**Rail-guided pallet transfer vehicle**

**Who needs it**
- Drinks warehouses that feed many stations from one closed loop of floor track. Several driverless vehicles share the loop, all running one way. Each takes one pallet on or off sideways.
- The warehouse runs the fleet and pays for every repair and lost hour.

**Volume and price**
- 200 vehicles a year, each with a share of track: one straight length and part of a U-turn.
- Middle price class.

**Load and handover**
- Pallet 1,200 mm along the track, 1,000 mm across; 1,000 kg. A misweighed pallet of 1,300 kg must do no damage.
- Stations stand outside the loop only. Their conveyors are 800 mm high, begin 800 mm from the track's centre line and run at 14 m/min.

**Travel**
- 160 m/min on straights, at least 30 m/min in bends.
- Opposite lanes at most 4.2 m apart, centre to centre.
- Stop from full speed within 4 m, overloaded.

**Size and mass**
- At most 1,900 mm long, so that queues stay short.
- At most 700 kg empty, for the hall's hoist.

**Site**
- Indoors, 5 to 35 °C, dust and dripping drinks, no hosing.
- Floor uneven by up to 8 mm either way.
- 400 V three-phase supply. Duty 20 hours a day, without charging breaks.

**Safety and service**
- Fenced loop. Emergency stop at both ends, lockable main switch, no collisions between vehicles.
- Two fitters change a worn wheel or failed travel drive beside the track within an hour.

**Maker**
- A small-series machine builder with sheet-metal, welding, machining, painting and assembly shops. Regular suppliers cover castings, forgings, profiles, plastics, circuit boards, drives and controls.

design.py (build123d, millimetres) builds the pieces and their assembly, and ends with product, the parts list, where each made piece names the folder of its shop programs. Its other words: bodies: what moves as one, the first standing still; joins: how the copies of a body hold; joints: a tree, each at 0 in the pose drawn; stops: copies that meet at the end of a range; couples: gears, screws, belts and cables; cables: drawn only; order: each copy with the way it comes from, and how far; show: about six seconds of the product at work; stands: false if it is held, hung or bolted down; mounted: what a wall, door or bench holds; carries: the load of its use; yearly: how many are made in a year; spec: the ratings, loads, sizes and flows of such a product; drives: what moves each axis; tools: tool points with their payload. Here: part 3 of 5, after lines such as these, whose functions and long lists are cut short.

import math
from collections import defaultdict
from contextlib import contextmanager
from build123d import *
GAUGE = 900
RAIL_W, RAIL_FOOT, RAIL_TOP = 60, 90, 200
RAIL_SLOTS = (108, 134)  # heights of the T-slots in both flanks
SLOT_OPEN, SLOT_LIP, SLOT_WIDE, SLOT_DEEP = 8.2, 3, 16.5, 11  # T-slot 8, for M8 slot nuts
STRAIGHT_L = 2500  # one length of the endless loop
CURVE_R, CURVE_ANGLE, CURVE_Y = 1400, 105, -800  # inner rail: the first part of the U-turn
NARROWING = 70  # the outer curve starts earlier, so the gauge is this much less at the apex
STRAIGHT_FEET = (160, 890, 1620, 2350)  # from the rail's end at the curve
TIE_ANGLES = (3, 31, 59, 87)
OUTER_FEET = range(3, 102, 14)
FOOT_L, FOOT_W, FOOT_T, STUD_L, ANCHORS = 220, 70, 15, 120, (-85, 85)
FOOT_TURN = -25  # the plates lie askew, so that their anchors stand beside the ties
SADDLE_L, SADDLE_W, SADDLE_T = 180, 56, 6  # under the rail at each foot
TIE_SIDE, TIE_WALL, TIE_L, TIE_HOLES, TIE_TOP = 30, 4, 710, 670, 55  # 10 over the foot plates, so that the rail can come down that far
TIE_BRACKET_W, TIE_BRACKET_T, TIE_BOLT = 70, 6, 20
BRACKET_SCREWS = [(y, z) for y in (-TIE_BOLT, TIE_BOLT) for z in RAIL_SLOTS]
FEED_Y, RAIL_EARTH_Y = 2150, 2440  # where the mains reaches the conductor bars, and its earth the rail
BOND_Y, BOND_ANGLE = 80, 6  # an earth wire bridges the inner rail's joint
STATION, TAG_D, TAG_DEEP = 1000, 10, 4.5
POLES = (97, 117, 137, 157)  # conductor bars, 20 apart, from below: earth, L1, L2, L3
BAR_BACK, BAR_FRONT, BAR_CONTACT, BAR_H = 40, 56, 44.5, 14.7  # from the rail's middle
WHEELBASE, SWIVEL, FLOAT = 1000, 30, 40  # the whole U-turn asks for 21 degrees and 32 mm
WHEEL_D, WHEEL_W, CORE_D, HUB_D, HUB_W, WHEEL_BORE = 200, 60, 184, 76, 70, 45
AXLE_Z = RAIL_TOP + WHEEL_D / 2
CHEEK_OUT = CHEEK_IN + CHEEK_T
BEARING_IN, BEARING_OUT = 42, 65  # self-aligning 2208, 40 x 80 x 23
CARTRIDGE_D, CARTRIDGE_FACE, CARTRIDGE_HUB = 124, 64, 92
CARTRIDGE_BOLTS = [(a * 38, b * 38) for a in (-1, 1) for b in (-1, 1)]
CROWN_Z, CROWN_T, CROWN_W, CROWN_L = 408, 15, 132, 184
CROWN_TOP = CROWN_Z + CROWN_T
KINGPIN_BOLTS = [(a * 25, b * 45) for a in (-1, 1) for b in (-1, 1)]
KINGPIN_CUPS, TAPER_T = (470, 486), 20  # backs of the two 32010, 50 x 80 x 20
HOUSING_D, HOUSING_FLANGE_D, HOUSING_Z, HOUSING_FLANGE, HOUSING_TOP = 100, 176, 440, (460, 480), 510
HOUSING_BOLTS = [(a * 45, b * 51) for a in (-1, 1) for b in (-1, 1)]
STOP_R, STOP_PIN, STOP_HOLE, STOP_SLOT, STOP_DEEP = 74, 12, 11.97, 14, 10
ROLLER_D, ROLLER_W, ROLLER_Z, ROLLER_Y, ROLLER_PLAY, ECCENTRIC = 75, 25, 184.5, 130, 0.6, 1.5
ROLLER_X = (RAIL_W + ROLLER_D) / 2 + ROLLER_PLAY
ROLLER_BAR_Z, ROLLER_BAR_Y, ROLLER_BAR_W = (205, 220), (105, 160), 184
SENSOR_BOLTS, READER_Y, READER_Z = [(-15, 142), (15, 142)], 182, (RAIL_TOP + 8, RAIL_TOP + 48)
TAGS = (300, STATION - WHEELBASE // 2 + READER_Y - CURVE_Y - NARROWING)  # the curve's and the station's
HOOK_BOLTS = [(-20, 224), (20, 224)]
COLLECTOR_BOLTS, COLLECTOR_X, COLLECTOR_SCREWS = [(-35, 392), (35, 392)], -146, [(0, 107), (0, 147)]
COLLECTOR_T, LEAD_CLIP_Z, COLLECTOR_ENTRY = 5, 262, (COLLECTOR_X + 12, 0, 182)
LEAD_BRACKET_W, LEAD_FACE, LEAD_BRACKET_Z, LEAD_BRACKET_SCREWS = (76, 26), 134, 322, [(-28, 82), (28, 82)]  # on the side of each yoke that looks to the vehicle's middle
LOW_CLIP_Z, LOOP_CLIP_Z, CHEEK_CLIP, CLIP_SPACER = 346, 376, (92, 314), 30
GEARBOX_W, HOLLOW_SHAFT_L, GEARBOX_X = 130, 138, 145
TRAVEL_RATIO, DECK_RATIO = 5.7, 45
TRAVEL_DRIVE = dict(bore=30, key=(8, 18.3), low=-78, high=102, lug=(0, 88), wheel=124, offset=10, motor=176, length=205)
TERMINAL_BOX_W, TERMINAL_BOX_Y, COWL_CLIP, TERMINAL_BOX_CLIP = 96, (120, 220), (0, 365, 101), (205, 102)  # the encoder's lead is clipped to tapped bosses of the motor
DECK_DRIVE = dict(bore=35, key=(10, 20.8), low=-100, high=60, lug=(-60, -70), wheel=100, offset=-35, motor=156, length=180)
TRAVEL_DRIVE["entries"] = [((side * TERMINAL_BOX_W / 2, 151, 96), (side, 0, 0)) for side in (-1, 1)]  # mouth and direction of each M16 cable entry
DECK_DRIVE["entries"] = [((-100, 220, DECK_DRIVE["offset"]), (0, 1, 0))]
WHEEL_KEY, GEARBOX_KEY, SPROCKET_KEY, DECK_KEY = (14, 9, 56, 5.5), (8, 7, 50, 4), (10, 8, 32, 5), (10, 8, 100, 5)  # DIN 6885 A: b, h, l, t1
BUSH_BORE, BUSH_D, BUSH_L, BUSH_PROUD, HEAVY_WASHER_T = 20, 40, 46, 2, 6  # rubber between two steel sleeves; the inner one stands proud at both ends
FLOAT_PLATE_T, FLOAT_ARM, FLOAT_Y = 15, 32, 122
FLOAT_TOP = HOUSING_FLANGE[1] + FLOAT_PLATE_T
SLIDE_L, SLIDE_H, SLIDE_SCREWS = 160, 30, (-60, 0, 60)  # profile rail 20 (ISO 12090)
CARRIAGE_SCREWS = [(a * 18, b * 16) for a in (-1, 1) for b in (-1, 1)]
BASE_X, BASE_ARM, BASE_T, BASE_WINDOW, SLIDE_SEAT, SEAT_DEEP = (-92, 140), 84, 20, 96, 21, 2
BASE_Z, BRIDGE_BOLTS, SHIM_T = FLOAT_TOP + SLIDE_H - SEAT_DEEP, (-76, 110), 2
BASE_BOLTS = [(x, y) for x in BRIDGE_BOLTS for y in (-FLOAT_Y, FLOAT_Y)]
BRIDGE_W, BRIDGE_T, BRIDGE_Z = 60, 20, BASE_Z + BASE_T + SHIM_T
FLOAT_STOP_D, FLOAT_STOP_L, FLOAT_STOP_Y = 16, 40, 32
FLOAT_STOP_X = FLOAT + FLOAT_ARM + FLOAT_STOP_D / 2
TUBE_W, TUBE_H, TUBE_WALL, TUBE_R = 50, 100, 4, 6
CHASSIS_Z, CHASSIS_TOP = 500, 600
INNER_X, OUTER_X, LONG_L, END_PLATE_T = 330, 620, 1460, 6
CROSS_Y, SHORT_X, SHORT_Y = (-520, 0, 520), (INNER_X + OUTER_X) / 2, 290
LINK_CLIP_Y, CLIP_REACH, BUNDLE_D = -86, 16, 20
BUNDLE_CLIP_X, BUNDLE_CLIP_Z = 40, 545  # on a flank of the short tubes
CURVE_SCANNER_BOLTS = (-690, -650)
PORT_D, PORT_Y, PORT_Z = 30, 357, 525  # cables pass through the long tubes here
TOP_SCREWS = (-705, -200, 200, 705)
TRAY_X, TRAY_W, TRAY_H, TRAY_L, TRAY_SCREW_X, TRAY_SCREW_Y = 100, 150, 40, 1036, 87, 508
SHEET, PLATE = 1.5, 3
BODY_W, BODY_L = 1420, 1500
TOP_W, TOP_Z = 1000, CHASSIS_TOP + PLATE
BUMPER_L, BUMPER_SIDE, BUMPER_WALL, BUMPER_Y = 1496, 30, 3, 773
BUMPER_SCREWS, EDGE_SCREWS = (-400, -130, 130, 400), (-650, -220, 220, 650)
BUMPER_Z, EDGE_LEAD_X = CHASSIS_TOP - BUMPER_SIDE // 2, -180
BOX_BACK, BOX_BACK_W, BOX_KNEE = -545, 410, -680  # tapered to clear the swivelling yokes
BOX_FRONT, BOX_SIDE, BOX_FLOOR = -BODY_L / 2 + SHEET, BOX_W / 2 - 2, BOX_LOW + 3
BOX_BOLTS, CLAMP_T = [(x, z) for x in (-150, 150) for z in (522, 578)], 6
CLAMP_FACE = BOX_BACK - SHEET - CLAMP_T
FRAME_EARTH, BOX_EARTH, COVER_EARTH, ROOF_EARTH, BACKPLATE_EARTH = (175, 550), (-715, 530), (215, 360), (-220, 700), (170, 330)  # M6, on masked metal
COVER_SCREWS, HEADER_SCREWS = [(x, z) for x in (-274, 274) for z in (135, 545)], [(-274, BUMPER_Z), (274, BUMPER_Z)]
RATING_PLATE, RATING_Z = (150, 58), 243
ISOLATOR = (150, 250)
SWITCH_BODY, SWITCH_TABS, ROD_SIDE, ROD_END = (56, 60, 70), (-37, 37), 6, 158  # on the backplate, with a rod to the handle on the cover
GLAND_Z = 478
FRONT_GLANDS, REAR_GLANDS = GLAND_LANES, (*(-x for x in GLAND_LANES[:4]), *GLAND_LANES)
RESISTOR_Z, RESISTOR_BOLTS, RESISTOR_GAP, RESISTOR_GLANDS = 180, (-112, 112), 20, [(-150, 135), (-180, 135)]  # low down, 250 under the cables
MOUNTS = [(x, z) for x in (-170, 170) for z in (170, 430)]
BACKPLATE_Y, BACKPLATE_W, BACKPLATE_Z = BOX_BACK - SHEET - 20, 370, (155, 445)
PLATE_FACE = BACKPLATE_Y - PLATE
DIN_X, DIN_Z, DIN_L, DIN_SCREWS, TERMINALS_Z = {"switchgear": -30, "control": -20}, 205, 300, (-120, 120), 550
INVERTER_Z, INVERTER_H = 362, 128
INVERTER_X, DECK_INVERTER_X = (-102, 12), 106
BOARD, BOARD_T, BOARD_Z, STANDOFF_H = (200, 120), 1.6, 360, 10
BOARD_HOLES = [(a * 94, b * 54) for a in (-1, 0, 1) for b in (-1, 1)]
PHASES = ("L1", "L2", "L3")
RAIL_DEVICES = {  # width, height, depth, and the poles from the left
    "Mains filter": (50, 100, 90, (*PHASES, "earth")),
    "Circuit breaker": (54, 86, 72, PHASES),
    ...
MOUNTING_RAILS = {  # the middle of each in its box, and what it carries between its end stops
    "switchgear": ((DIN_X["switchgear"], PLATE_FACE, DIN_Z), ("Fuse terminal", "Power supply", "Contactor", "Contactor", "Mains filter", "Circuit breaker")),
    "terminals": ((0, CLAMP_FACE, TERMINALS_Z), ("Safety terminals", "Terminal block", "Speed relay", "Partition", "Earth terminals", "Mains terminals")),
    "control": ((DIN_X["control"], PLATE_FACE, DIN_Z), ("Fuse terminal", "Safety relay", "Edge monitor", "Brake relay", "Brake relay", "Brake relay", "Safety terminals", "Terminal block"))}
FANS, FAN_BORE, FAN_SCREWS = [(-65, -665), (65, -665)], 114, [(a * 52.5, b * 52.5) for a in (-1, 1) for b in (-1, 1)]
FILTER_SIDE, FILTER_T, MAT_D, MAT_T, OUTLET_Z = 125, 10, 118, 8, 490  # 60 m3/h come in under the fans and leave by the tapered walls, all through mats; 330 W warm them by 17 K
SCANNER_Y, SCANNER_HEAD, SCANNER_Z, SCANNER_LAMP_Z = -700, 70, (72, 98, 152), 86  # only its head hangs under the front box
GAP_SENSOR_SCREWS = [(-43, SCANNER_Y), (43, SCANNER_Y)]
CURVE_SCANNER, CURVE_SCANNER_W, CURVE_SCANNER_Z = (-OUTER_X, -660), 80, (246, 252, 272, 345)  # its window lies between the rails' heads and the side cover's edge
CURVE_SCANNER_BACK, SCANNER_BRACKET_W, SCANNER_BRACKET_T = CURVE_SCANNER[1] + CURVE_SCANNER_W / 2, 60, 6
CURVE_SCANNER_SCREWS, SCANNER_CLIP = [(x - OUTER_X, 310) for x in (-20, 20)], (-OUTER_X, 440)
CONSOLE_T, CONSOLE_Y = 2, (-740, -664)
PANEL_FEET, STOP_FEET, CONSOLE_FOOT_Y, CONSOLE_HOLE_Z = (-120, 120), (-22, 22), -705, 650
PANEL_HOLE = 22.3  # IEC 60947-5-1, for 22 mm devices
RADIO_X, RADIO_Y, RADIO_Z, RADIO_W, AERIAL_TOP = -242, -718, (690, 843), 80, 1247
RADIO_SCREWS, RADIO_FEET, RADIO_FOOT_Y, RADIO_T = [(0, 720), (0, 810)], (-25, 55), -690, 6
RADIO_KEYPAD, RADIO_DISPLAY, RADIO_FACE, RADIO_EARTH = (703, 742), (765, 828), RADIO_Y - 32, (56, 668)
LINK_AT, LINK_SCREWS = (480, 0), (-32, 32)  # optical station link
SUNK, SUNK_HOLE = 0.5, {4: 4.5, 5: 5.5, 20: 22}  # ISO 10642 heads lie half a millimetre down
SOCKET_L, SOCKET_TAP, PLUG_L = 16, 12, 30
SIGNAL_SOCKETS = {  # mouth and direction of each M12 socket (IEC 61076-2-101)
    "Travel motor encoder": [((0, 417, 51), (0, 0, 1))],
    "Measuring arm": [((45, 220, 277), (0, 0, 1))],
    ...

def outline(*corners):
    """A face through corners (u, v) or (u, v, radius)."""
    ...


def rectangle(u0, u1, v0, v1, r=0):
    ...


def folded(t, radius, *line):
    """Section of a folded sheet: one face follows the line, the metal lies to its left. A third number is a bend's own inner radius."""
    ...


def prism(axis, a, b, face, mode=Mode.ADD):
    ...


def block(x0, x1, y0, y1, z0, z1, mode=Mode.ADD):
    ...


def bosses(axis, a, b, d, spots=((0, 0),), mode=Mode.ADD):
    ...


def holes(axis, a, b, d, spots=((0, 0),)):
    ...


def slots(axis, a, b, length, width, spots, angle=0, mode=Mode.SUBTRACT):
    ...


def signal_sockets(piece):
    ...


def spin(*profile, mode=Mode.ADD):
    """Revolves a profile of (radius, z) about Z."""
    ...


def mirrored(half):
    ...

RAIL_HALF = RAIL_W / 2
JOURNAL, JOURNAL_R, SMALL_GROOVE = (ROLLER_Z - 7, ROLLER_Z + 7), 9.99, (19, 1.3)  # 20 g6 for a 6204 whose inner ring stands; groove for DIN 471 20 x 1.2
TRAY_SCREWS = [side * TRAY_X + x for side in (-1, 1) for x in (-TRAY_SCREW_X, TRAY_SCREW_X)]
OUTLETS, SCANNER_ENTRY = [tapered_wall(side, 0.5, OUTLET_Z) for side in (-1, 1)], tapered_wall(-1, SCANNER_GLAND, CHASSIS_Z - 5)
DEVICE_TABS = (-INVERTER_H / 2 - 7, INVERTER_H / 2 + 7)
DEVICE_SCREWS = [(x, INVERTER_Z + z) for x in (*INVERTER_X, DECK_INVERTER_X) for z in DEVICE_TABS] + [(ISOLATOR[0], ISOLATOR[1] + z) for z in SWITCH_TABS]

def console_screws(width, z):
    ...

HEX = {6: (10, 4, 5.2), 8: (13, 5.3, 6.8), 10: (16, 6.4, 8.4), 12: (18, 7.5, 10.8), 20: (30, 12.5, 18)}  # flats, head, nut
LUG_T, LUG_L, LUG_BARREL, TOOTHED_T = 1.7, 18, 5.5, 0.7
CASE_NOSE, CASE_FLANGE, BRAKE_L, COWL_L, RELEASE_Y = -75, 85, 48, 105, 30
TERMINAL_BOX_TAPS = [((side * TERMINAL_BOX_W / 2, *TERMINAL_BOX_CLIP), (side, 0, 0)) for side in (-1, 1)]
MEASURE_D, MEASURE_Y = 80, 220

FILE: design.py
def make_mounting_rail():
    """EN 60715 top hat, 35 x 7.5."""
    with BuildPart() as rail:
        prism("X", -DIN_L / 2, DIN_L / 2, folded(1, 0.8, (-17.5, 6.5), (-13.5, 6.5), (-13.5, 0), (13.5, 0), (13.5, 6.5), (17.5, 6.5)))
        holes("Z", 0, 1, 5.5, [(x, 0) for x in DIN_SCREWS])
    return rail.part


def pole_x(width, poles, k):
    return (k + 0.5 - len(poles) / 2) * width / len(poles)


def switchgear(width, high, deep, poles, back):
    """A case with a row of terminals on the shoulder at each end."""
    nose = min(22.5, high / 2 - 12)
    prism("X", -width / 2, width / 2, outline(*mirrored([(high / 2, back), (high / 2, 0.7 * deep), (nose, 0.7 * deep), (nose, deep)])))
    if poles:
        holes("Z", 0.7 * deep - 6, deep, min(6, width / len(poles) - 2), [(pole_x(width, poles, k), side * (high / 2 - 6)) for k in range(len(poles)) for side in (-1, 1)])


def make_rail_device(name):
    """It clips on the top hat rail."""
    half = RAIL_DEVICES[name][0] / 2
    with BuildPart() as device:
        switchgear(*RAIL_DEVICES[name], 3)
        prism("X", -half, half, outline(*mirrored([(15.5, 3), (15.5, 6.5), (17.5, 6.5), (17.5, 7.5)])), Mode.SUBTRACT)
    return device.part


def make_main_switch():
    half = ROD_SIDE / 2
    with BuildPart() as switch:
        switchgear(*SWITCH_BODY, PHASES, 0)
        block(-9, 9, SWITCH_TABS[0] - 7, SWITCH_TABS[1] + 7, 0, 3)
        holes("Z", 0, 3, 4.5, [(0, y) for y in SWITCH_TABS])
        block(-half, half, -half, half, SWITCH_BODY[2], ROD_END)
    return switch.part


def make_switch_coupling():
    """Its funnel finds the rod; it lets go of it only with the switch off."""
    half = ROD_SIDE / 2 + 0.2
    with BuildPart() as coupling:
        spin((11, 0), (20, 0), (20, 40), (13, 40), (4.6, 32), (0, 32), (0, 16), (11, 16))
        block(-half, half, -half, half, 18, 32, Mode.SUBTRACT)
    return coupling.part


def make_inverter(width, deep, fins):
    """An inverter with two fixing tabs and a terminal recess."""
    half = INVERTER_H / 2
    with BuildPart() as unit:
        block(-width / 2, width / 2, -half, half, 0, deep)
        block(-9, 9, -half - 14, half + 14, 0, 3)
        holes("Z", 0, 3, 4.5, [(0, y) for y in DEVICE_TABS])
        for k in range(fins):
            x = (k + 0.5 - fins / 2) * width / fins
            block(x - 3, x + 3, -half, half, 6, 40, Mode.SUBTRACT)
        block(6 - width / 2, width / 2 - 6, -half, 22 - half, deep - 20, deep, Mode.SUBTRACT)
    return unit.part


def make_brake_resistor():
    with BuildPart() as resistor:
        prism("X", -100, 100, rectangle(-30, 30, 0, 30, 4))
        block(-122, 122, -20, 20, 0, 3)
        holes("Z", 0, 3, 6.6, [(x, 0) for x in RESISTOR_BOLTS])
    return resistor.part


def make_fan():
    with BuildPart() as fan:
        prism("Z", 0, 25, rectangle(-60, 60, -60, 60, 6))
        holes("Z", 0, 25, FAN_BORE)
        bosses("Z", 0, 23, 42)
        with PolarLocations(39, 7):
            with Locations((0, 0, 12)):
                Box(40, 22, 1.5, rotation=(35, 0, 0))
        holes("Z", 0, 25, 4.4, FAN_SCREWS)
    return fan.part


def make_filter_frame():
    half, seat = FILTER_SIDE / 2, FILTER_T - MAT_T
    with BuildPart() as frame:
        prism("Z", 0, FILTER_T, rectangle(-half, half, -half, half, 6))
        holes("Z", 0, seat, FAN_BORE)
        with PolarLocations(0, 2, 0, 180):  # the mat lies on this cross
            Box(MAT_D, 3, seat, align=(Align.CENTER, Align.CENTER, Align.MIN))
        holes("Z", seat, FILTER_T, MAT_D)
        holes("Z", 0, 8, 4, FAN_SCREWS)
    return frame.part


def make_filter_mat():
    with BuildPart() as mat:
        bosses("Z", FILTER_T - MAT_T, FILTER_T, MAT_D)
    return mat.part


def make_filter_grille():
    """It clips on the frame"""
    half, z = FILTER_SIDE / 2, (FILTER_T, FILTER_T + 3)
    with BuildPart() as grille:
        prism("Z", *z, rectangle(-half, half, -half, half, 6))
        for y in range(-50, 51, 10):
            slots("Z", *z, round(2 * math.sqrt((MAT_D / 2) ** 2 - y ** 2)) - 6, 8, [(0, y)])
    return grille.part


def make_curve_scanner():
    (x, y), (low, sill, lintel, top), half = CURVE_SCANNER, CURVE_SCANNER_Z, CURVE_SCANNER_W / 2
    with BuildPart() as scanner:
        prism("Z", lintel, top, rectangle(x - half, x + half, y - half, y + half, 10))
        bosses("Z", sill, lintel, CURVE_SCANNER_W - 10, [CURVE_SCANNER])  # window
        bosses("Z", low, sill, CURVE_SCANNER_W - 4, [CURVE_SCANNER])
        signal_sockets("Curve scanner")
        holes("Y", CURVE_SCANNER_BACK - 12, CURVE_SCANNER_BACK, 5, CURVE_SCANNER_SCREWS)
    return scanner.part


def make_gap_sensor():
    (low, window, top), floor, half = SCANNER_Z, BOX_FLOOR + PLATE, SCANNER_HEAD / 2
    with BuildPart() as sensor:
        prism("Z", floor, top, rectangle(-50, 50, SCANNER_Y - 42, SCANNER_Y + 42, 6))
        bosses("Z", window, floor, SCANNER_HEAD - 6, [(0, SCANNER_Y)])  # the beam sweeps 270 degrees through this window
        prism("Z", low, window, rectangle(-half, half, SCANNER_Y - half, SCANNER_Y + half, 20))
        signal_sockets("Gap sensor")
        holes("Z", floor, floor + 10, 5, GAP_SENSOR_SCREWS)
    return sensor.part


def make_station_link():
    with BuildPart() as link:
        block(-14, 14, -40, 40, 0, 3)
        prism("Z", 0, 60, rectangle(-14, 14, -25, 25, 3))
        bosses("X", 14, 16, 14, [(-11, 42), (11, 42)])
        signal_sockets("Station link")
        holes("Z", 0, 3, 5.5, [(0, y) for y in LINK_SCREWS])
    return link.part


def make_photocell():
    with BuildPart() as cell:
        prism("Z", 0, 18, rectangle(-19, 19, -11, 11, 2))
        bosses("Z", 18, 20, 14)
        holes("Z", 0, 9, 4, [(-13, 0), (13, 0)])
    return cell.part


def make_sensor_junction():
    with BuildPart() as junction:
        prism("Z", 0, 18, rectangle(-20, 20, -12, 12, 3))
        holes("Z", 0, 18, 6.6)
    return junction.part


def make_operator(*head):
    """A 22 mm panel device; head: its profile in front of the panel."""
    with BuildPart() as operator:
        spin((0, -16), (11, -16), (11, 0), *head, (0, head[-1][1]))
    return operator.part


LAMP_HEAD = ((15, 0), (15, 4), (13, 4), (13, 16, 8), (3, 16))
BUTTON_TOP = ((15, 0), (15, 10, 1), (12, 10), (12, 12, 1), (6, 12))
MUSHROOM = ((15, 0), (15, 16), (21, 18), (21, 32, 8), (6, 32))


def make_turning_operator(bezel, grip):
    with BuildPart() as operator:
        spin((0, -16), (11, -16), (11, 0), (bezel / 2, 0), (bezel / 2, 11, 1), (0, 11))
        prism("X", -grip / 2, grip / 2, outline((-bezel / 2 + 3, 11), (bezel / 2 - 3, 11), (bezel / 2 - 3, 30, 6), (3 - bezel / 2, 30, 6)))
    return operator.part


def make_contact_block(w, h, deep):
    with BuildPart() as contacts:
        bosses("Z", 0, 16, 29)
        prism("Z", 16, deep, rectangle(-w / 2, w / 2, -h / 2, h / 2, 2))
        holes("Z", 0, 16, 22)
    return contacts.part


def make_isolator_plate():
    with BuildPart() as plate:
        prism("Z", 0, 2, rectangle(-48, 48, -52, 52, 6))
        holes("Z", 0, 2, PANEL_HOLE)
    return plate.part


def make_radio():
    with BuildPart() as radio:
        prism("Y", RADIO_FACE, RADIO_Y, rectangle(-RADIO_W / 2, RADIO_W / 2, *RADIO_Z, 6))
        for z in (RADIO_KEYPAD, RADIO_DISPLAY):
            prism("Y", RADIO_FACE, RADIO_FACE + 1, rectangle(-31, 31, *z, 2), Mode.SUBTRACT)
        holes("Y", RADIO_Y - 9, RADIO_Y, 4, RADIO_SCREWS)
        holes("Z", RADIO_Z[1] - 10, RADIO_Z[1], 6, [(0, RADIO_Y - 16)])
        block(-19, 19, RADIO_Y - 20, RADIO_Y - 12, RADIO_Z[0], RADIO_Z[0] + 6, Mode.SUBTRACT)  # D-sub socket
    return radio.part


def make_radio_panel(z, window=False):
    with BuildPart() as panel:
        prism("Y", RADIO_FACE - 1, RADIO_FACE + 1, rectangle(-31, 31, *z, 2))
        if window:
            prism("Y", RADIO_FACE - 1, RADIO_FACE + 1, rectangle(-18, 18, z[0] + 20, z[1] - 20, 3), Mode.SUBTRACT)
    return panel.part


def make_radio_plug():
    top = RADIO_Z[0]
    with BuildPart() as plug:
        prism("Y", RADIO_Y - 24, RADIO_Y - 8, outline(*mirrored([(10, top - 55), (23, top - 35), (23, top)])))
        block(-19.03, 19.03, RADIO_Y - 20.03, RADIO_Y - 11.97, top, top + 6)
    return plug.part


def make_aerial():
    length = AERIAL_TOP - RADIO_Z[1]
    with BuildPart() as aerial:
        spin((0, -8), (3, -8), (3, 0), (7, 0), (7, 14), (4, 24), (3.5, 110), (2, 120), (2, length - 10), (3.5, length - 8), (3.5, length, 3), (0, length))
    return aerial.part


# ================================================================ where each copy goes, in the order of assembly
PLACES, BODIES, JOINS, JOINTS, COUPLES, STOPS, OPEN_GROUPS = defaultdict(list), defaultdict(list), [], [], [], [], [[]]
UP, DOWN, RIGHT, LEFT, BACK, FRONT = (0, 0, 1), (0, 0, -1), (1, 0, 0), (-1, 0, 0), (0, 1, 0), (0, -1, 0)
HERE, HALF_TURN = Location(), Rot(0, 0, 180)
# Screws are class 8.8 and go in with medium threadlocker; flange bolts are serrated


def facing(point, way, x=None):
    """The place at a point whose z looks along way."""
    return Location(Plane(point, x_dir=x, z_dir=way))


def point_of(place, point=(0, 0, 0)):
    return [round(v, 4) for v in (place * Pos(*point)).position]


def way_of(place, way):
    return [round(v, 6) + 0 for v in (place * Pos(*way)).position - place.position]


def copy_of(piece, body, place):
    PLACES[piece].append(place)
    BODIES[body].append(name := f"{piece}-{len(PLACES[piece])}")
    return name


def step(names, way, travel, **how):
    OPEN_GROUPS[-1].append({"put": names, **({"from": way, "travel": round(travel, 1)} if way else {}), **how})


def fit(piece, body, place, way=UP, travel=60, **how):
    """One copy in a step of its own; way is in the piece's coordinates."""
    name = copy_of(piece, body, place)
    step([name], way and way_of(place, way), travel, **how)
    return name


def fit_all(piece, body, places, way=UP, travel=60):
    """Copies that come from the same side in one step."""
    names = [copy_of(piece, body, place) for place in places]
    step(names, way_of(places[0], way), travel)
    return names


def fit_unit(place, way, travel, *parts):
    """The parts (piece, body[, offset]) of one bought unit."""
    names = [copy_of(piece, body, place * (offset[0] if offset else HERE)) for piece, body, *offset in parts]
    step(names, way_of(place, way), travel)
    return names


@contextmanager
def aside(name, place, way, travel):
    """What is fitted within is built on the bench, and then put on as one."""
    OPEN_GROUPS.append([])
    yield
    steps = OPEN_GROUPS.pop()
    OPEN_GROUPS[-1].append({"group": name, "steps": steps})
    step(["@" + name], way_of(place, way), travel)


def join(kind, one, *others):
    JOINS.extend([one, other, kind] for other in others)

def set_nuts(host, d, places, body="chassis"):
    join("crimp", host, *fit_all(f"Rivet nut M{d}", body, places, UP, 20))


def earth_lug(place, screw, body="chassis"):
    """A lug under a screw of its own."""
    fit("Earth lug", body, place, UP, 20)
    fit(screw, body, place * Pos(0, 0, LUG_T), UP, 30)


def rail_earth(place):
    """A lug on the rail's flank; the washer's teeth cut through the anodising."""
    fit("Toothed washer M6", "track", place, UP, 20)
    earth_lug(place * Pos(0, 0, TOOTHED_T), "Screw M6x12", "track")


def earth_stud(host, outside, wall=SHEET):
    """A flush stud through a sheet, with its lug and nut inside."""
    join("press", host, fit("Earth stud", "chassis", outside, DOWN, 20))
    fit("Earth lug", "chassis", outside * Pos(0, 0, wall), UP, 20)
    fit("Nut M6", "chassis", outside * Pos(0, 0, wall + LUG_T), UP, 20)


def power_plug(body, place):
    fit("Power socket", body, place, UP, 15)
    fit("Power plug", body, place * Pos(0, 0, SOCKET_L), UP, 15)


def lead_clip(d, body, at, point, way, toward, screw, spacer=False):
    """A clip screwed on a face that looks along way, with its eye toward one side of the screw."""
    place = at * facing(point, way, Vector(toward).cross(Vector(way)))
    if spacer:
        fit("Clip spacer", body, place, UP, 20)
        place *= Pos(0, 0, CLIP_SPACER)
    fit(f"Cable clip {d}", body, place, UP, 20)
    fit(screw, body, place * Pos(0, 0, 2), UP, 50 if spacer else 20)


def signal_plugs(piece, body, place):
    for mouth, way in SIGNAL_SOCKETS[piece]:
        fit("Signal plug", body, place * facing(mouth, way), UP, 15)


def joint(name, kind, on, moves, place, axis, **more):
    JOINTS.append({"name": name, "type": kind, "on": on, "moves": moves, "at": point_of(place), "axis": list(axis), **more})


# ---------------------------------------------------------------- track
INNER_CENTRE = Pos(-GAUGE / 2 - CURVE_R, CURVE_Y)
OUTER_CENTRE = Pos(0, NARROWING) * INNER_CENTRE
INNER_STRAIGHT, OUTER_STRAIGHT = INNER_CENTRE * Pos(CURVE_R, 0), OUTER_CENTRE * Pos(CURVE_R + GAUGE, 0)
INNER_STATIONS = [INNER_CENTRE * Rot(0, 0, -a) * Pos(CURVE_R, 0) for a in TIE_ANGLES]
OUTER_STATIONS = {a: OUTER_CENTRE * Rot(0, 0, -a) * Pos(CURVE_R + GAUGE, 0) * HALF_TURN for a in OUTER_FEET}
BONDS = INNER_STRAIGHT * Pos(0, BOND_Y), INNER_CENTRE * Rot(0, 0, -BOND_ANGLE) * Pos(CURVE_R, 0)


def sag(half_length, radius):
    return half_length ** 2 / 2 / radius


def flank_screws(at, screws=BRACKET_SCREWS):
    fit_all("Screw M8x16", "track", [at * facing((RAIL_HALF + TIE_BRACKET_T, y, z), RIGHT) for y, z in screws], UP, 25)


def bolt_to_flank(piece, at, screws=BRACKET_SCREWS):
    fit(piece, "track", at, RIGHT, 30)
    flank_screws(at, screws)


def levelling_foot(at):
    """Two jammed nuts turn the stud in the anchored plate and so raise or lower the rail, 10 either way; the third nut locks it."""
    nut = HEX[20][2]
    with aside(f"foot {len(PLACES['Foot plate']) + 1}", at, DOWN, 40):
        fit("Foot plate", "track", at * Rot(0, 0, FOOT_TURN))
        fit("Levelling stud", "track", at * facing((0, 0, SUNK), DOWN), UP, STUD_L + 5)
        for z in (FOOT_T, FOOT_T + nut, RAIL_FOOT - SADDLE_T - nut):
            fit("Nut M20", "track", at * Pos(0, 0, z), UP, STUD_L + 5 - z)
        fit("Rail saddle", "track", at, UP, 45)


def rail_on_feet(piece, place, feet, brackets, hangers, centre=None, nut_sag=0, backed=(), bond=None):
    """A rail with its levelling feet, slot nuts and conductor hangers. Stations look along +x into the track."""
    def slide_in(nut, at):
        if centre:
            arm = at.position - centre.position
            return fit(nut, "track", at, UP, 10, turn={"at": point_of(centre), "axis": list(UP), "angle": round(4 - math.degrees(math.atan2(arm.Y, arm.X)), 1)})
        return step([copy_of(nut, "track", at)], list(FRONT), at.position.Y - place.position.Y + 40)

    with aside(f"{piece} {len(PLACES[piece]) + 1}", HERE, *((FRONT, 50) if centre else (UP, 250))):
        rail, clips = fit(piece, "track", place), []
        for at in feet:
            levelling_foot(at)
        nuts = [("Twin slot nut", at * facing((RAIL_HALF - SLOT_LIP - nut_sag, 0, z), RIGHT, BACK)) for at in brackets for z in RAIL_SLOTS]
        if bond:
            nuts.append(("Slot nut M6", bond * facing((RAIL_HALF - SLOT_LIP - sag(11, CURVE_R) * bool(centre), 0, RAIL_SLOTS[0]), RIGHT, BACK)))
        for nut, at in sorted(nuts, key=lambda n: -round(abs(n[1].position.Y - CURVE_Y))):
            slide_in(nut, at)
        for at in backed[::-1]:
            slide_in("Twin slot nut", at * facing((SLOT_LIP + sag(30, CURVE_R + GAUGE) - RAIL_HALF, 0, RAIL_SLOTS[0]), LEFT, BACK))
        for at in backed:
            bolt_to_flank("Backing plate", at * HALF_TURN, BRACKET_SCREWS[::2])
        for at in hangers[::-1]:
            slide_in("Slot nut M5", at * facing((SLOT_LIP - RAIL_HALF, 0, RAIL_SLOTS[1]), LEFT, BACK))
        for at in hangers:
            clips.append(fit("Conductor hanger", "track", at, LEFT, 30))
            fit("Sunk screw M5x16", "track", at * facing((1 - BAR_BACK, 0, RAIL_SLOTS[1]), LEFT), UP, 40)
    anchors = [at * Rot(0, 0, FOOT_TURN) * Pos(x, 0) for at in feet for x in ANCHORS]
    fit_all("Floor anchor", "track", anchors, UP, 110)
    fit_all("Washer M12", "track", [at * Pos(0, 0, FOOT_T) for at in anchors], UP, 30)
    fit_all("Nut M12", "track", [at * Pos(0, 0, FOOT_T + 2.5) for at in anchors], UP, 30)
    return rail, clips


def cross_tie(inner, outer):
    """A tie with its two brackets, lowered between the rails."""
    reach = 100
    for _ in range(8):  # both bolts slide in their slots until the tie fits
        a, b = ((at * Pos(reach, 0, TIE_TOP)).position for at in (inner, outer))
        reach += ((b - a).length - TIE_HOLES) / 2
    with aside(f"tie {len(PLACES['Tie']) + 1}", at := facing((a + b) / 2, UP, b - a), UP, 200):
        set_nuts(fit("Tie", "track", at), 8, [at * Pos(side * TIE_HOLES / 2, 0) for side in (-1, 1)], "track")
        fit_all("Tie bracket", "track", [inner, outer])
        fit_all("Flange bolt M8x20", "track", [Pos(p) * Pos(0, 0, TIE_BRACKET_T) for p in (a, b)])
    flank_screws(inner)
    flank_screws(outer)


def lay_track():
    on_inner = [INNER_STRAIGHT * Pos(0, y) for y in STRAIGHT_FEET]
    across_outer = [at * Pos(GAUGE, 0) * HALF_TURN for at in on_inner]
    inner, clips = rail_on_feet("Straight rail", INNER_STRAIGHT, on_inner, on_inner, [INNER_STRAIGHT * Pos(0, y) for y in range(150, STRAIGHT_L, 750)], bond=BONDS[0])
    outer, _ = rail_on_feet("Straight rail", OUTER_STRAIGHT, [OUTER_STRAIGHT * Pos(0, y) for y in STRAIGHT_FEET], across_outer, [])
    splices = INNER_STRAIGHT, OUTER_STRAIGHT * HALF_TURN
    for at, nut_sag in zip(splices, (sag(30, CURVE_R), 0)):
        step([copy_of("Twin slot nut", "track", at * facing((RAIL_HALF - SLOT_LIP - nut_sag, 0, z), RIGHT, BACK)) for z in RAIL_SLOTS], list(FRONT), 40)
    _, curved_clips = rail_on_feet("Inner curve", INNER_CENTRE, INNER_STATIONS, INNER_STATIONS, [INNER_CENTRE * Rot(0, 0, -a) * Pos(CURVE_R, 0) for a in range(6, CURVE_ANGLE, 16)],
                                   INNER_CENTRE, nut_sag=sag(30, CURVE_R), bond=BONDS[1])
    tied = [OUTER_STATIONS[a] for a in TIE_ANGLES]
    rail_on_feet("Outer curve", OUTER_CENTRE, OUTER_STATIONS.values(), tied, [], OUTER_CENTRE, backed=tied)
    for at, plate_sag in zip(splices, (0, sag(32, CURVE_R + GAUGE))):
        bolt_to_flank("Fishplate", at * Pos(plate_sag, 0))
    for ends in zip(on_inner + INNER_STATIONS, across_outer + [at * Pos(sag(TIE_BRACKET_W / 2, CURVE_R + GAUGE), 0) for at in tied]):
        cross_tie(*ends)
    bars = []
    for z in POLES:
        bar, _ = fit_unit(INNER_CENTRE * Pos(0, 0, z), way_of(Rot(0, 0, -CURVE_ANGLE / 2), LEFT), 60, ("Curved conductor sheath", "track"), ("Curved conductor", "track"))
        join("clamp", bar, *curved_clips)
        bars.append(bar)
    connector = fit("Conductor joint", "track", INNER_STRAIGHT, BACK, 40)
    for z in POLES:
        bar, copper = fit_unit(INNER_STRAIGHT * Pos(0, 0, z), LEFT, 40, ("Conductor sheath", "track"), ("Conductor", "track"))
        join("press", bar, copper)  # sold in its sheath, which springs round it
        join("clamp", bar, *clips)
        bars.append(bar)
    join("clamp", connector, *bars)
    fit("Feed box", "track", INNER_STRAIGHT * Pos(0, FEED_Y), LEFT, 120)
    earth = INNER_STRAIGHT * facing((RAIL_HALF, RAIL_EARTH_Y, RAIL_SLOTS[0]), RIGHT, DOWN)
    fit("Slot nut M6", "track", earth * Pos(0, 0, -SLOT_LIP) * Rot(0, 0, 90), RIGHT, STRAIGHT_L - RAIL_EARTH_Y + 20)
    for at in (earth, *[bond * facing((RAIL_HALF, 0, RAIL_SLOTS[0]), RIGHT, DOWN) for bond in BONDS]):
        rail_earth(at)
    for rail, at in ((inner, INNER_STRAIGHT), (outer, OUTER_STRAIGHT)):
        join("glue", rail, *fit_all("Position tag", "track", [at * Pos(0, y, RAIL_TOP - TAG_DEEP) for y in TAGS], UP, 10))
    return inner, outer


# ---------------------------------------------------------------- wheel units
ENDS = {"front": -1, "rear": 1}
DRIVE_AT = {end: Pos(-GAUGE / 2, s * WHEELBASE / 2) for end, s in ENDS.items()}
SUPPORT_AT = {end: Pos(GAUGE / 2, s * WHEELBASE / 2) * HALF_TURN for end, s in ENDS.items()}
END_AT = {"front": HERE, "rear": HALF_TURN}
GEARMOTORS = {}
REVERSE, FORWARD = 2800, 1210
OFF_THE_RAILS = {"travel": -REVERSE}


def gearmotor(kind, name, place, way, travel, on, shaft, lug_side):
    """A brake motor that slides onto its shaft and its torque pin; gives the place of its bush."""
    drive, rotor = TRAVEL_DRIVE if kind == "Travel" else DECK_DRIVE, f"{name} rotor"
    with aside(f"{name} gearmotor", place, way, travel):
        parts = [(f"{kind} {part}", on) for part in ("gear case", "motor stator", "motor brake", "motor cowl")] + [(f"{kind} gear output", shaft), (f"{kind} motor rotor", rotor)]
        case, stator, _, _, output, armature, *_ = fit_unit(place, UP, 60, *parts, *[("Travel motor encoder", on)] * (kind == "Travel"))
        bush = place * facing((lug_side * GEARBOX_W / 2, *drive["lug"]), (-lug_side, 0, 0))
        join("press", fit("Torque bush", on, bush, DOWN, 55), case)
        for mouth, out in drive["entries"]:
            if out[0] == -lug_side:
                fit("Blanking plug", on, place * facing(mouth, out), UP, 15)
            else:
                power_plug(on, place * facing(mouth, out))
        if kind == "Travel":
            signal_plugs("Travel motor encoder", on, place)
            lead_clip(6, on, place, COWL_CLIP, UP, (lug_side, 0, 0), "Screw M6x8")
            lead_clip(6, on, place, *TERMINAL_BOX_TAPS[lug_side > 0], UP, "Screw M6x8")
    joint(rotor, "hinge", on, rotor, place * Pos(0, CASE_FLANGE + 100, drive["offset"]), way_of(place, BACK))
    COUPLES.append({"follows": rotor, "drive": shaft, "ratio": TRAVEL_RATIO if kind == "Travel" else DECK_RATIO, "between": [armature, output], "unit": True})
    GEARMOTORS[shaft] = [stator, armature]
    return bush


def clamp_bush(body, bush):
    fit("Heavy washer M12", body, face := bush * Pos(0, 0, BUSH_L + BUSH_PROUD), UP, 90)
    fit("Screw M12x30", body, face * Pos(0, 0, HEAVY_WASHER_T), UP, 115)


def wheel_unit(end, driven, carrier, rail):
    """A yoke with its wheel, guide rollers and kingpin, bolted up into the chassis or a float carriage.

    It is changed as a whole, with the loop's isolator locked off: side cover off, the motor's and sensors' plugs out and the leads out of their clips, the collector unscrewed
    (it is hard-wired, and stays with the vehicle), the four hooks off from below, the vehicle hoisted by its outer long tubes and set on trestles, the unit on a lift table, four bolts out.
    """
    name, at = f"{end} {'drive' if driven else 'support'}", (DRIVE_AT if driven else SUPPORT_AT)[end]
    yoke, wheel = f"{name} yoke", f"{name} wheel"
    axle_at, sides = at * facing((0, 0, AXLE_Z), RIGHT, UP), (at, at * HALF_TURN)
    inward = Pos(at.position) * END_AT[end]  # +y looks to the vehicle's middle
    with aside(f"{name} unit", HERE, DOWN, 120):
        crown = fit("Yoke crown", yoke, at)
        cheeks = [fit("Yoke cheek", yoke, side, DOWN) for side in sides]
        join("weld", crown, *cheeks)  # MIG fillets, with the jig's mandrel through both bores
        for side in sides:
            join("weld", fit("Roller bar", yoke, side, DOWN), *cheeks)
        if driven:
            join("weld", cheeks[0], fit("Torque pin", yoke, at * facing((CHEEK_OUT, 0, AXLE_Z + TRAVEL_DRIVE["lug"][1]), RIGHT), UP, 25))
        stop_pin = fit("Stop pin", yoke, at * Pos(0, STOP_R, CROWN_Z))
        join("press", crown, stop_pin)
        kingpin = fit("Kingpin", yoke, at)
        fit_all("Screw M12x30", yoke, [at * facing((x, y, CROWN_Z), DOWN) for x, y in KINGPIN_BOLTS])
        with aside(f"{name} lead bracket", at, UP, 110):
            bracket = fit("Lead bracket", yoke, inward)
            for d, z, toward in ((BUNDLE_D, LOOP_CLIP_Z, UP), (10, LOW_CLIP_Z, DOWN)) if driven else ((6, LOOP_CLIP_Z, UP),):
                join("press", bracket, fit("Clinch nut M6", yoke, inward * facing((0, LEAD_FACE - PLATE, z), FRONT), UP, 10))
                lead_clip(d, yoke, inward, (0, LEAD_FACE, z), BACK, toward, "Screw M6x10")
        fit_all("Screw M6x16", yoke, [inward * Pos(x, y, CROWN_TOP + PLATE) for x, y in LEAD_BRACKET_SCREWS], UP, 20)
        with aside(f"{name} wheel", at, DOWN, 220):
            core = fit("Wheel core", wheel, axle_at)
            join("overmould", tyre := fit("Wheel tyre", wheel, axle_at, None, in_place="poured"), core)  # bonded on the primed rim
        with aside(f"{name} axle", at, LEFT, 300 if driven else 150):
            axle = fit("Drive axle" if driven else "Support axle", wheel, axle_at)
            fit("Key 14x9x56", wheel, axle_at * Pos(WHEEL_BORE / 2 - WHEEL_KEY[3], 0), RIGHT, 20)
        join("press", core, axle)
        fit("Axle spacer", wheel, axle_at, UP, 200)
        for side, locating in zip(sides, (False, True)):
            seat = side * facing((0, 0, AXLE_Z), RIGHT, UP)
            cartridge_copy = fit("Locating cartridge" if locating else "Bearing cartridge", yoke, seat, UP, 200)
            fit_all("Screw M8x25", yoke, [seat * Pos(x, y, CARTRIDGE_FACE) for x, y in CARTRIDGE_BOLTS])
            _, inner_ring = fit_unit(seat * Pos(0, 0, BEARING_IN), UP, 200, ("Wheel bearing outer ring", yoke), ("Wheel bearing inner ring", wheel))
            join("press", inner_ring, axle)
            join("snap", fit("Circlip 40", wheel, seat * Pos(0, 0, BEARING_OUT), UP, 170), axle)
            if locating:
                join("snap", fit("Bore circlip 80", yoke, seat * Pos(0, 0, BEARING_OUT), UP, 20), cartridge_copy)
        for k, place in enumerate(side * Pos(x, ROLLER_Y) for side in sides for x in (-ROLLER_X, ROLLER_X)):
            roller = f"{name} roller {k + 1}"
            with aside(roller, place, DOWN, 50):
                pin = fit("Eccentric pin", yoke, place)
                fit_unit(place * Pos(0, 0, ROLLER_Z), DOWN, 30, ("Guide roller", roller), ("Guide roller inner ring", yoke))
                join("snap", fit("Circlip 20", yoke, place * Pos(0, 0, JOURNAL[0] - 1.2), DOWN, 15), pin)
            fit("Washer M12", yoke, top := place * Pos(0, ECCENTRIC, ROLLER_BAR_Z[1]), UP, 25)
            fit("Lock nut M12", yoke, top * Pos(0, 0, 2.5), UP, 25)  # tightened to 25 N m, no more: the pin is not hardened
            joint(roller, "hinge", yoke, roller, place * Pos(0, 0, ROLLER_Z), UP)
        fit("Anti-lift hook", yoke, at, RIGHT, 200)
        fit_all("Bolt M8x16", yoke, [at * facing((CHEEK_OUT + 6, y, z), RIGHT) for y, z in HOOK_BOLTS])  # hexagon heads, for a ring spanner from below
        with aside(f"{name} housing", at, UP, 100):
            housing = fit("Kingpin housing", carrier, at)
            cup, cone = fit_unit(at * facing((0, 0, KINGPIN_CUPS[0]), DOWN), UP, 50, ("Kingpin bearing cup", carrier), ("Kingpin bearing cone", yoke))
            join("press", housing, cup, fit("Kingpin seal", carrier, at * Pos(0, 0, HOUSING_Z + 1), DOWN, 20))
            join("press", cone, kingpin)
        cup, cone = fit_unit(at * Pos(0, 0, KINGPIN_CUPS[1]), UP, 50, ("Kingpin bearing cup", carrier), ("Kingpin bearing cone", yoke))
        join("press", housing, cup)
        fit("Kingpin nut", yoke, at * Pos(0, 0, KINGPIN_CUPS[1] + TAPER_T), UP, 25)
        if driven:
            fit("Key 8x7x50", wheel, axle_at * Pos(TRAVEL_DRIVE["bore"] / 2 - GEARBOX_KEY[3], 0, GEARBOX_X), RIGHT, 15)
            clamp_bush(yoke, gearmotor("Travel", name, at * Pos(GEARBOX_X, 0, AXLE_Z) * END_AT[end], (-ENDS[end], 0, 0), 160, yoke, wheel, ENDS[end]))
            face = axle_at * Pos(0, 0, GEARBOX_X + HOLLOW_SHAFT_L / 2)
            fit("End washer", wheel, face, UP, 20)
            fit("Flange bolt M10x30", wheel, face * Pos(0, 0, 6))
            with aside(f"{name} collector bracket", at, LEFT, 40):
                fit("Collector bracket", yoke, at)
                fit("Cable clip 10", yoke, clip := at * facing((COLLECTOR_X, CLIP_REACH, LEAD_CLIP_Z), RIGHT, UP), UP, 20)
                fit("Screw M6x12", yoke, clip * Pos(0, 0, 2), UP, 20)
                fit("Nut M6", yoke, clip * facing((0, 0, -COLLECTOR_T), DOWN), UP, 20)
            fit_all("Screw M8x16", yoke, [at * facing((-CHEEK_OUT - COLLECTOR_T, y, z), LEFT) for y, z in COLLECTOR_BOLTS])
            with aside(f"{name} collector", at, DOWN, 140):  # it is wired on the bench
                fit_unit(at, UP, 60, ("Collector", yoke), *[("Collector shoe", yoke, Pos(0, 0, z)) for z in POLES])
                fit("Cable gland", yoke, at * Pos(*COLLECTOR_ENTRY), UP, 15)
            fit_all("Screw M6x16", yoke, [at * facing((COLLECTOR_X - COLLECTOR_T, y, z), LEFT) for y, z in COLLECTOR_SCREWS])
            lead_clip(10, yoke, at, (-CHEEK_OUT, -ENDS[end] * CHEEK_CLIP[0], CHEEK_CLIP[1]), LEFT, UP, "Screw M6x45", spacer=True)
        else:
            if end == "front":
                fit("Mark reader", yoke, inward, BACK, 50)
            else:
                centre = Pos(0, MEASURE_Y, RAIL_TOP + MEASURE_D / 2)
                _, gauge = fit_unit(inward, BACK, 60, ("Measuring arm", yoke), ("Measuring wheel", "measuring wheel", centre * Rot(0, 90, 0)))
                joint("measuring wheel", "hinge", yoke, "measuring wheel", inward * centre, RIGHT)
                COUPLES.append({"follows": "measuring wheel", "drive": "travel", "friction": True, "between": [gauge, rail]})
            fit_all("Screw M8x20", yoke, [inward * Pos(x, y, ROLLER_BAR_Z[1] + 8) for x, y in SENSOR_BOLTS], UP, 30)
            signal_plugs("Mark reader" if end == "front" else "Measuring arm", yoke, inward)
    # hexagon heads: in service a ring spanner reaches them under the deck, with the side cover off
    fit_all("Bolt M12x35", carrier, [at * Pos(x, y, CHASSIS_Z if driven else FLOAT_TOP) * Rot(0, 0, 30) for x, y in HOUSING_BOLTS])
    join("press", housing, fit("Kingpin cap", carrier, at * Pos(0, 0, CHASSIS_Z + 2), UP, 30))
    on, moves = (yoke, carrier) if name == "rear drive" else (carrier, yoke)  # the vehicle rides on all four yokes; its joints are counted from the rear drive yoke
    joint(f"{name} swivel", "hinge", on, moves, at * Pos(0, 0, sum(KINGPIN_CUPS) / 2), UP, range=[-SWIVEL, SWIVEL], after=OFF_THE_RAILS)
    STOPS.extend({"joint": f"{name} swivel", "at": angle, "between": [stop_pin, housing]} for angle in (-SWIVEL, SWIVEL))
    joint(wheel, "hinge", yoke, wheel, axle_at, RIGHT)
    COUPLES.append({"follows": wheel, "drive": "travel", "friction": True, "between": [tyre, rail]})


# ---------------------------------------------------------------- chassis
def weld_chassis():
    with aside("chassis frame", HERE, UP, 60):
        crosses = fit_all("Cross tube", "chassis", [Pos(0, y) * (HALF_TURN if y > 0 else HERE) for y in CROSS_Y])
        tubes, shorts = {}, {}
        for side in (-1, 1):
            inner = fit("Long tube", "chassis", Pos(side * INNER_X, 0), (side, 0, 0))
            shorts[side] = fit_all("Short tube", "chassis", [Pos(side * SHORT_X, s * SHORT_Y) * END_AT[end] for end, s in ENDS.items()], (side, 0, 0))
            outer = fit("Long tube", "chassis", Pos(side * OUTER_X, 0), (side, 0, 0))
            join("weld", inner, *crosses, *shorts[side])  # MIG, in a fixture
            join("weld", outer, *shorts[side])
            join("weld", inner, *fit_all("Deck pad", "chassis", [Pos(side * INNER_X, 0) * turn for turn in END_AT.values()]))
            for long, x in ((inner, INNER_X), (outer, OUTER_X)):
                join("weld", long, *[fit("Tube end plate", "chassis", Pos(side * x, 0) * turn, BACK, 20) for turn in END_AT.values()])
            tubes[side] = inner, outer
        for at in DRIVE_AT.values():
            join("weld", fit("Kingpin plate", "chassis", at, DOWN), *tubes[-1])
        for end, s in ENDS.items():
            for side in (-1, 1):
                join("weld", fit("Float bridge", "chassis", Pos(GAUGE / 2, s * WHEELBASE / 2 + side * FLOAT_Y), DOWN), *tubes[1])
    return tubes, shorts, crosses


def frame_clip(host, d, point, way, toward, spacer=False):
    set_nuts(host, 6, [facing(point, way)])
    lead_clip(d, "chassis", HERE, point, way, toward, "Screw M6x45" if spacer else "Screw M6x16", spacer)


def curve_scanner(inner, outer):
    """It hangs head down in the front corner on the loop's side, and looks out under the side cover."""
    (x, _), y = CURVE_SCANNER, CURVE_SCANNER_BACK
    set_nuts(outer, 6, bolts := [facing((x, bolt, CHASSIS_Z), DOWN) for bolt in CURVE_SCANNER_BOLTS])
    fit("Scanner bracket", "chassis", HERE, DOWN)
    fit_all("Screw M6x20", "chassis", [bolt * Pos(0, 0, SCANNER_BRACKET_T) for bolt in bolts], UP, 30)
    lead_clip(6, "chassis", HERE, (SCANNER_CLIP[0], y, SCANNER_CLIP[1]), FRONT, RIGHT, "Screw M6x8")
    fit("Curve scanner", "chassis", HERE, FRONT)
    fit_all("Screw M5x16", "chassis", [facing((u, y + SCANNER_BRACKET_T, z), BACK) for u, z in CURVE_SCANNER_SCREWS], UP, 20)
    signal_plugs("Curve scanner", "chassis", HERE)
    frame_clip(inner, 6, (-INNER_X, CURVE_SCANNER_BOLTS[1], CHASSIS_Z), DOWN, BACK)


def dress_frame(tubes, shorts, crosses):
    """Rivet nuts, bumper stops, grommets, cable clips and the curve scanner go on while the frame is bare."""
    for side, pair in tubes.items():
        for tube_copy, x in zip(pair, (side * INNER_X, side * OUTER_X)):
            set_nuts(tube_copy, 6, [Pos(x, y, CHASSIS_TOP) for y in TOP_SCREWS])
            for s in ENDS.values():
                fit("Bumper stop", "chassis", facing((x, s * (LONG_L / 2 + END_PLATE_T), BUMPER_Z), (0, s, 0)), UP, 20)
    for s, left, right in zip(ENDS.values(), shorts[-1], shorts[1]):
        frame_clip(left, BUNDLE_D, (BUNDLE_CLIP_X - SHORT_X, s * (SHORT_Y + TUBE_W / 2), BUNDLE_CLIP_Z), (0, s, 0), DOWN, spacer=True)
        for host, x in ((right, SHORT_X), (tubes[1][0], INNER_X)):
            frame_clip(host, 6, (x, s * SHORT_Y, CHASSIS_Z), DOWN, (0, s, 0))
    frame_clip(tubes[1][0], 6, (INNER_X, LINK_CLIP_Y, CHASSIS_Z), DOWN, BACK)
    curve_scanner(*tubes[-1])
    for cross, at in zip(crosses[::2], END_AT.values()):
        set_nuts(cross, 8, [at * facing((x, BOX_BACK, z), FRONT) for x, z in BOX_BOLTS])
        set_nuts(cross, 6, [at * facing((x, -TRAY_SCREW_Y, CHASSIS_Z), DOWN) for x in TRAY_SCREWS])
    set_nuts(crosses[2], 6, [HALF_TURN * facing((FRAME_EARTH[0], BOX_BACK, FRAME_EARTH[1]), FRONT)])
    for way in (-1, 1):
        join("snap", tubes[-1][0], *fit_all("Tube grommet", "chassis", [facing((way * (TUBE_W / 2 - TUBE_WALL) - INNER_X, y, PORT_Z), (way, 0, 0)) for y in (-PORT_Y, PORT_Y)], UP, 15))


def float_carriage(end):
    """Two profile rails on one machined base carry a support unit, centred on its kingpin. Shims bed the base on the welded bridges without twist."""
    s, body = ENDS[end], f"{end} float"
    at = Pos(GAUGE / 2, s * WHEELBASE / 2)
    seats = [at * facing((0, s * side * FLOAT_Y, BASE_Z + SEAT_DEEP), DOWN, RIGHT) for side in (-1, 1)]
    bolts = [at * Pos(x, y) for x, y in BASE_BOLTS]
    with aside(body, HERE, DOWN, 120):
        fit("Slide base", "chassis", at)
        for seat in seats:
            _, carriage = fit_unit(seat, UP, 60, ("Slide rail", "chassis"), ("Slide carriage", body))
            fit("Cap screw M5x16", "chassis", seat * Pos(0, 0, 9), UP, 40, aside={carriage: [FLOAT + 5, 0, 0]})
            fit_all("Cap screw M5x16", "chassis", [seat * Pos(x, 0, 9) for x in SLIDE_SCREWS[::2]], UP, 40)
        plate = fit("Float plate", body, SUPPORT_AT[end], DOWN)
        fit_all("Cap screw M5x20", body, [seat * Pos(x, y, SLIDE_H + FLOAT_PLATE_T) for seat in seats for x, y in CARRIAGE_SCREWS])
        posts = [seats[1] * Pos(way * FLOAT_STOP_X, -s * FLOAT_STOP_Y, SEAT_DEEP) for way in (-1, 1)]
        stops = fit_all("Float stop", "chassis", posts)
        fit_all("Screw M8x50", "chassis", [post * Pos(0, 0, FLOAT_STOP_L) for post in posts])
        fit_all("Shim", "chassis", [bolt * Pos(0, 0, BASE_Z + BASE_T) for bolt in bolts], UP, 20)
    fit_all("Flange bolt M8x35", "chassis", [bolt * Pos(0, 0, BRIDGE_Z + BRIDGE_T) for bolt in bolts])
    joint(body, "slide", "chassis", body, seats[0] * Pos(0, 0, 11), RIGHT, range=[-FLOAT, FLOAT], after=OFF_THE_RAILS)
    STOPS.extend({"joint": body, "at": way * FLOAT, "between": [plate, stop]} for way, stop in zip((-1, 1), stops))


# ---------------------------------------------------------------- boxes
def cable_glands(places, wall):
    fit_all("Cable gland", "chassis", places, UP, 15)
    fit_all("Gland nut", "chassis", [place * facing((0, 0, -wall), DOWN) for place in places], UP, 12)


def panel_device(head, contacts, place, wall):
    fit(head, "chassis", place, UP, 30)
    fit(contacts, "chassis", place * facing((0, 0, -wall), DOWN), UP, 20)


def along_rail(name):
    """Each device of a mounting rail, with the x of its middle from the rail's middle."""
    devices = ("End stop", *MOUNTING_RAILS[name][1], "End stop")
    widths = [RAIL_DEVICES[device][0] for device in devices]
    x = -(sum(widths) + len(widths) - 1) / 2
    for device, width in zip(devices, widths):
        yield device, x + width / 2
        x += width + 1


def mounting_rail(name, at, screw):
    middle = at * facing(MOUNTING_RAILS[name][0], FRONT, RIGHT)
    rail = fit("Mounting rail", "chassis", middle)
    fit_all(screw, "chassis", [middle * Pos(x, 0, 1) for x in DIN_SCREWS])
    for device, x in along_rail(name):
        join("clamp", rail, fit(device, "chassis", middle * Pos(x, 0), RIGHT, DIN_L / 2 - x + 45))


def air_filter(place):
    """Its mat is changed from outside, behind the clip-on grille."""
    fit_unit(place, UP, 20, ("Filter frame", "chassis"), ("Filter mat", "chassis"), ("Filter grille", "chassis"))


def centre_box(end):
    at, power = END_AT[end], end == "rear"
    kind, rail = ("Power", "switchgear") if power else ("Control", "control")

    def on_plate(x, z, lift=0):
        return at * facing((x, PLATE_FACE - lift, z), FRONT, RIGHT)

    def on_back(x, z, lift=0):
        return at * facing((x, BOX_BACK + lift, z), BACK, RIGHT)

    with aside(f"{kind.lower()} box", at, FRONT, 250):
        shell = fit(f"{kind} box", "chassis", at)
        join("weld", shell, floor := fit(f"{kind} box floor", "chassis", at, DOWN))  # stitched
        if power:
            join("weld", floor, fit("Reflector plate", "chassis", at, DOWN))
            earth_stud(shell, at * facing((BOX_SIDE, *BOX_EARTH), LEFT, DOWN))
        join("press", shell, *fit_all("Clinch nut M6", "chassis", [at * facing((x, BOX_FRONT + SHEET, z), BACK) for x, z in COVER_SCREWS + HEADER_SCREWS], UP, 10))
        cable_glands([on_back(x, GLAND_Z) for x in (REAR_GLANDS if power else FRONT_GLANDS)] + [on_back(x, z) for x, z in RESISTOR_GLANDS] * power, SHEET)
        if power:
            join("press", shell, *fit_all("Clinch nut M6", "chassis", [at * facing((x, BOX_BACK - SHEET, RESISTOR_Z), FRONT) for x in RESISTOR_BOLTS], UP, 10))
            fit_all("Resistor spacer", "chassis", [on_back(x, RESISTOR_Z) for x in RESISTOR_BOLTS])
            fit("Brake resistor", "chassis", on_back(0, RESISTOR_Z, RESISTOR_GAP))
            fit_all("Screw M6x30", "chassis", [on_back(x, RESISTOR_Z, RESISTOR_GAP + 3) for x in RESISTOR_BOLTS])
            for x, y in FANS:
                air_filter(at * facing((x, y, BOX_FLOOR), DOWN, RIGHT))
                fit("Fan", "chassis", fan := at * Pos(x, y, BOX_FLOOR + PLATE))
                fit_all("Screw M4x35", "chassis", [fan * Pos(u, v, 25) for u, v in FAN_SCREWS])
            for outlet in OUTLETS:
                air_filter(wall := at * Location(outlet))
                fit_all("Screw M4x8", "chassis", [wall * facing((u, v, -SHEET), DOWN) for u, v in FAN_SCREWS], UP, 20)
        else:
            cable_glands([Location(SCANNER_ENTRY)], SHEET)
            fit_unit(at, UP, 60, ("Gap sensor", "chassis"), ("Gap sensor lens", "chassis", facing((0, SCANNER_Y - SCANNER_HEAD / 2, SCANNER_LAMP_Z), FRONT)))
            fit_all("Screw M5x10", "chassis", [at * facing((x, y, BOX_FLOOR), DOWN) for x, y in GAP_SENSOR_SCREWS])
            signal_plugs("Gap sensor", "chassis", at)
        fit_all("Rubber mount", "chassis", [on_back(x, z, -SHEET - 20) for x, z in MOUNTS], DOWN)
        fit_all("Screw M6x8", "chassis", [on_back(x, z) for x, z in MOUNTS])
        with aside(f"{kind.lower()} panel", at, FRONT, 230):
            set_nuts(plate := fit(f"{kind} backplate", "chassis", at), 5, [on_plate(DIN_X[rail] + x, DIN_Z) for x in DIN_SCREWS])
            mounting_rail(rail, at, "Screw M5x12")
            if power:
                set_nuts(plate, 4, [on_plate(x, z) for x, z in DEVICE_SCREWS])
                earth_stud(plate, at * facing((BACKPLATE_EARTH[0], BACKPLATE_Y, BACKPLATE_EARTH[1]), FRONT, UP), PLATE)
                fit_all("Travel inverter", "chassis", [on_plate(x, INVERTER_Z) for x in INVERTER_X])
                fit("Deck inverter", "chassis", on_plate(DECK_INVERTER_X, INVERTER_Z))
                fit("Main switch", "chassis", on_plate(*ISOLATOR))
                fit_all("Screw M4x12", "chassis", [on_plate(x, z, 3) for x, z in DEVICE_SCREWS])
            else:
                fit_all("Standoff M3x10", "chassis", [on_plate(x, BOARD_Z + z) for x, z in BOARD_HOLES])
                fit("Control board", "chassis", on_plate(0, BOARD_Z, STANDOFF_H))
                fit_all("Screw M3x6", "chassis", [on_plate(x, BOARD_Z + z, STANDOFF_H + BOARD_T) for x, z in BOARD_HOLES])
        fit_all("Screw M6x10", "chassis", [on_plate(x, z) for x, z in MOUNTS])
    with aside(f"{kind.lower()} box clamp", at, FRONT, 230):
        fit("Box clamp", "chassis", at)
        if power:
            mounting_rail("terminals", at, "Screw M5x6")
    fit_all("Screw M8x25", "chassis", [at * facing((x, CLAMP_FACE, z), FRONT) for x, z in BOX_BOLTS])
    if power:
        earth_lug(at * facing((FRAME_EARTH[0], CLAMP_FACE, FRAME_EARTH[1]), FRONT, DOWN), "Screw M6x25")

def box_header_on(end):
    at, face = END_AT[end], -BODY_L / 2
    with aside(f"{end} box header", at, FRONT, 60):
        join("snap", fit("Box header", "chassis", at), fit("Duct grommet", "chassis", at * facing((EDGE_LEAD_X, BOX_FRONT, BUMPER_Z), FRONT), UP, 15))
    fit_all("Screw M6x12", "chassis", [at * facing((x, face, z), FRONT) for x, z in HEADER_SCREWS])


def box_cover_on(end):
    at, face = END_AT[end], -BODY_L / 2
    with aside(f"{end} box cover", at, FRONT, 120):
        if end == "rear":
            earth_stud(fit("Power box cover", "chassis", at), at * facing((COVER_EARTH[0], face, COVER_EARTH[1]), BACK, UP))
            fit("Main switch plate", "chassis", switch := at * facing((ISOLATOR[0], face, ISOLATOR[1]), FRONT, RIGHT))
            panel_device("Main switch handle", "Main switch coupling", switch * Pos(0, 0, 2), SHEET + 2)
        else:
            join("glue", fit("Control box cover", "chassis", at), fit("Rating plate", "chassis", facing((0, face, RATING_Z), FRONT, RIGHT)))
    fit_all("Screw M6x12", "chassis", [at * facing((x, face, z), FRONT) for x, z in COVER_SCREWS])


def bumper(end):
    at = END_AT[end] * Pos(0, -BUMPER_Y)
    with aside(f"{end} bumper", at, FRONT, 60):
        set_nuts(bar := fit("Bumper bar", "chassis", at), 6, [at * Pos(x, 0, CHASSIS_TOP) for x in BUMPER_SCREWS])
        join("snap", bar, fit("Bumper grommet", "chassis", at * facing((EDGE_LEAD_X, BUMPER_SIDE / 2 - BUMPER_WALL, BUMPER_Z), BACK), UP, 15))
        fit("Bumper edge", "chassis", at * Pos(0, -BUMPER_SIDE / 2, BUMPER_Z), FRONT)
        fit_all("Screw M5x35", "chassis", [at * facing((x, BUMPER_SIDE / 2, BUMPER_Z), BACK) for x in EDGE_SCREWS])
        join("press", bar, *[fit("Bumper plug", "chassis", at * facing((side * BUMPER_L / 2, 0, BUMPER_Z), (side, 0, 0), BACK), UP, 20) for side in (-1, 1)])
    fit_all("Screw M6x16", "chassis", [at * Pos(x, 0, TOP_Z) for x in BUMPER_SCREWS])


def console(base, face, at, width, z, feet, spacers, devices, socket=None):
    if spacers:
        fit_all("Panel spacer", "chassis", [at * Pos(x, CONSOLE_FOOT_Y, TOP_Z) for x in feet])
    with aside(f"{base.lower()} {len(PLACES[base]) + 1}", at, UP, 120):
        set_nuts(shell := fit(base, "chassis", at), 4, [at * facing((x, CONSOLE_Y[0], height), FRONT) for x, height in console_screws(width, z)])
        join("snap", shell, fit("Console grommet", "chassis", at * facing((0, CONSOLE_Y[1], CONSOLE_HOLE_Z), FRONT), UP, 15))
        if socket:
            fit("Pendant socket", "chassis", mouth := at * facing((width / 2, *socket), RIGHT), UP, 15)
            fit("Gland nut", "chassis", mouth * facing((0, 0, -CONSOLE_T), DOWN), UP, 12)
    fit_all("Screw M5x35" if spacers else "Screw M5x12", "chassis", [at * Pos(x, CONSOLE_FOOT_Y, z[0] + CONSOLE_T) for x in feet])
    front = CONSOLE_Y[0] - CONSOLE_T
    with aside(f"{face.lower()} {len(PLACES[face]) + 1}", at, FRONT, 100):
        fit(face, "chassis", at)
        for head, x, height in devices:
            place, wall = at * facing((x, front, height), FRONT, RIGHT), CONSOLE_T
            if head == "Stop button":
                fit("Stop legend", "chassis", place)
                place, wall = place * Pos(0, 0, 1), wall + 1
            panel_device(head, "Contact block", place, wall)
    fit_all("Screw M4x12", "chassis", [at * facing((x, front, height), FRONT) for x, height in console_screws(width, z)])
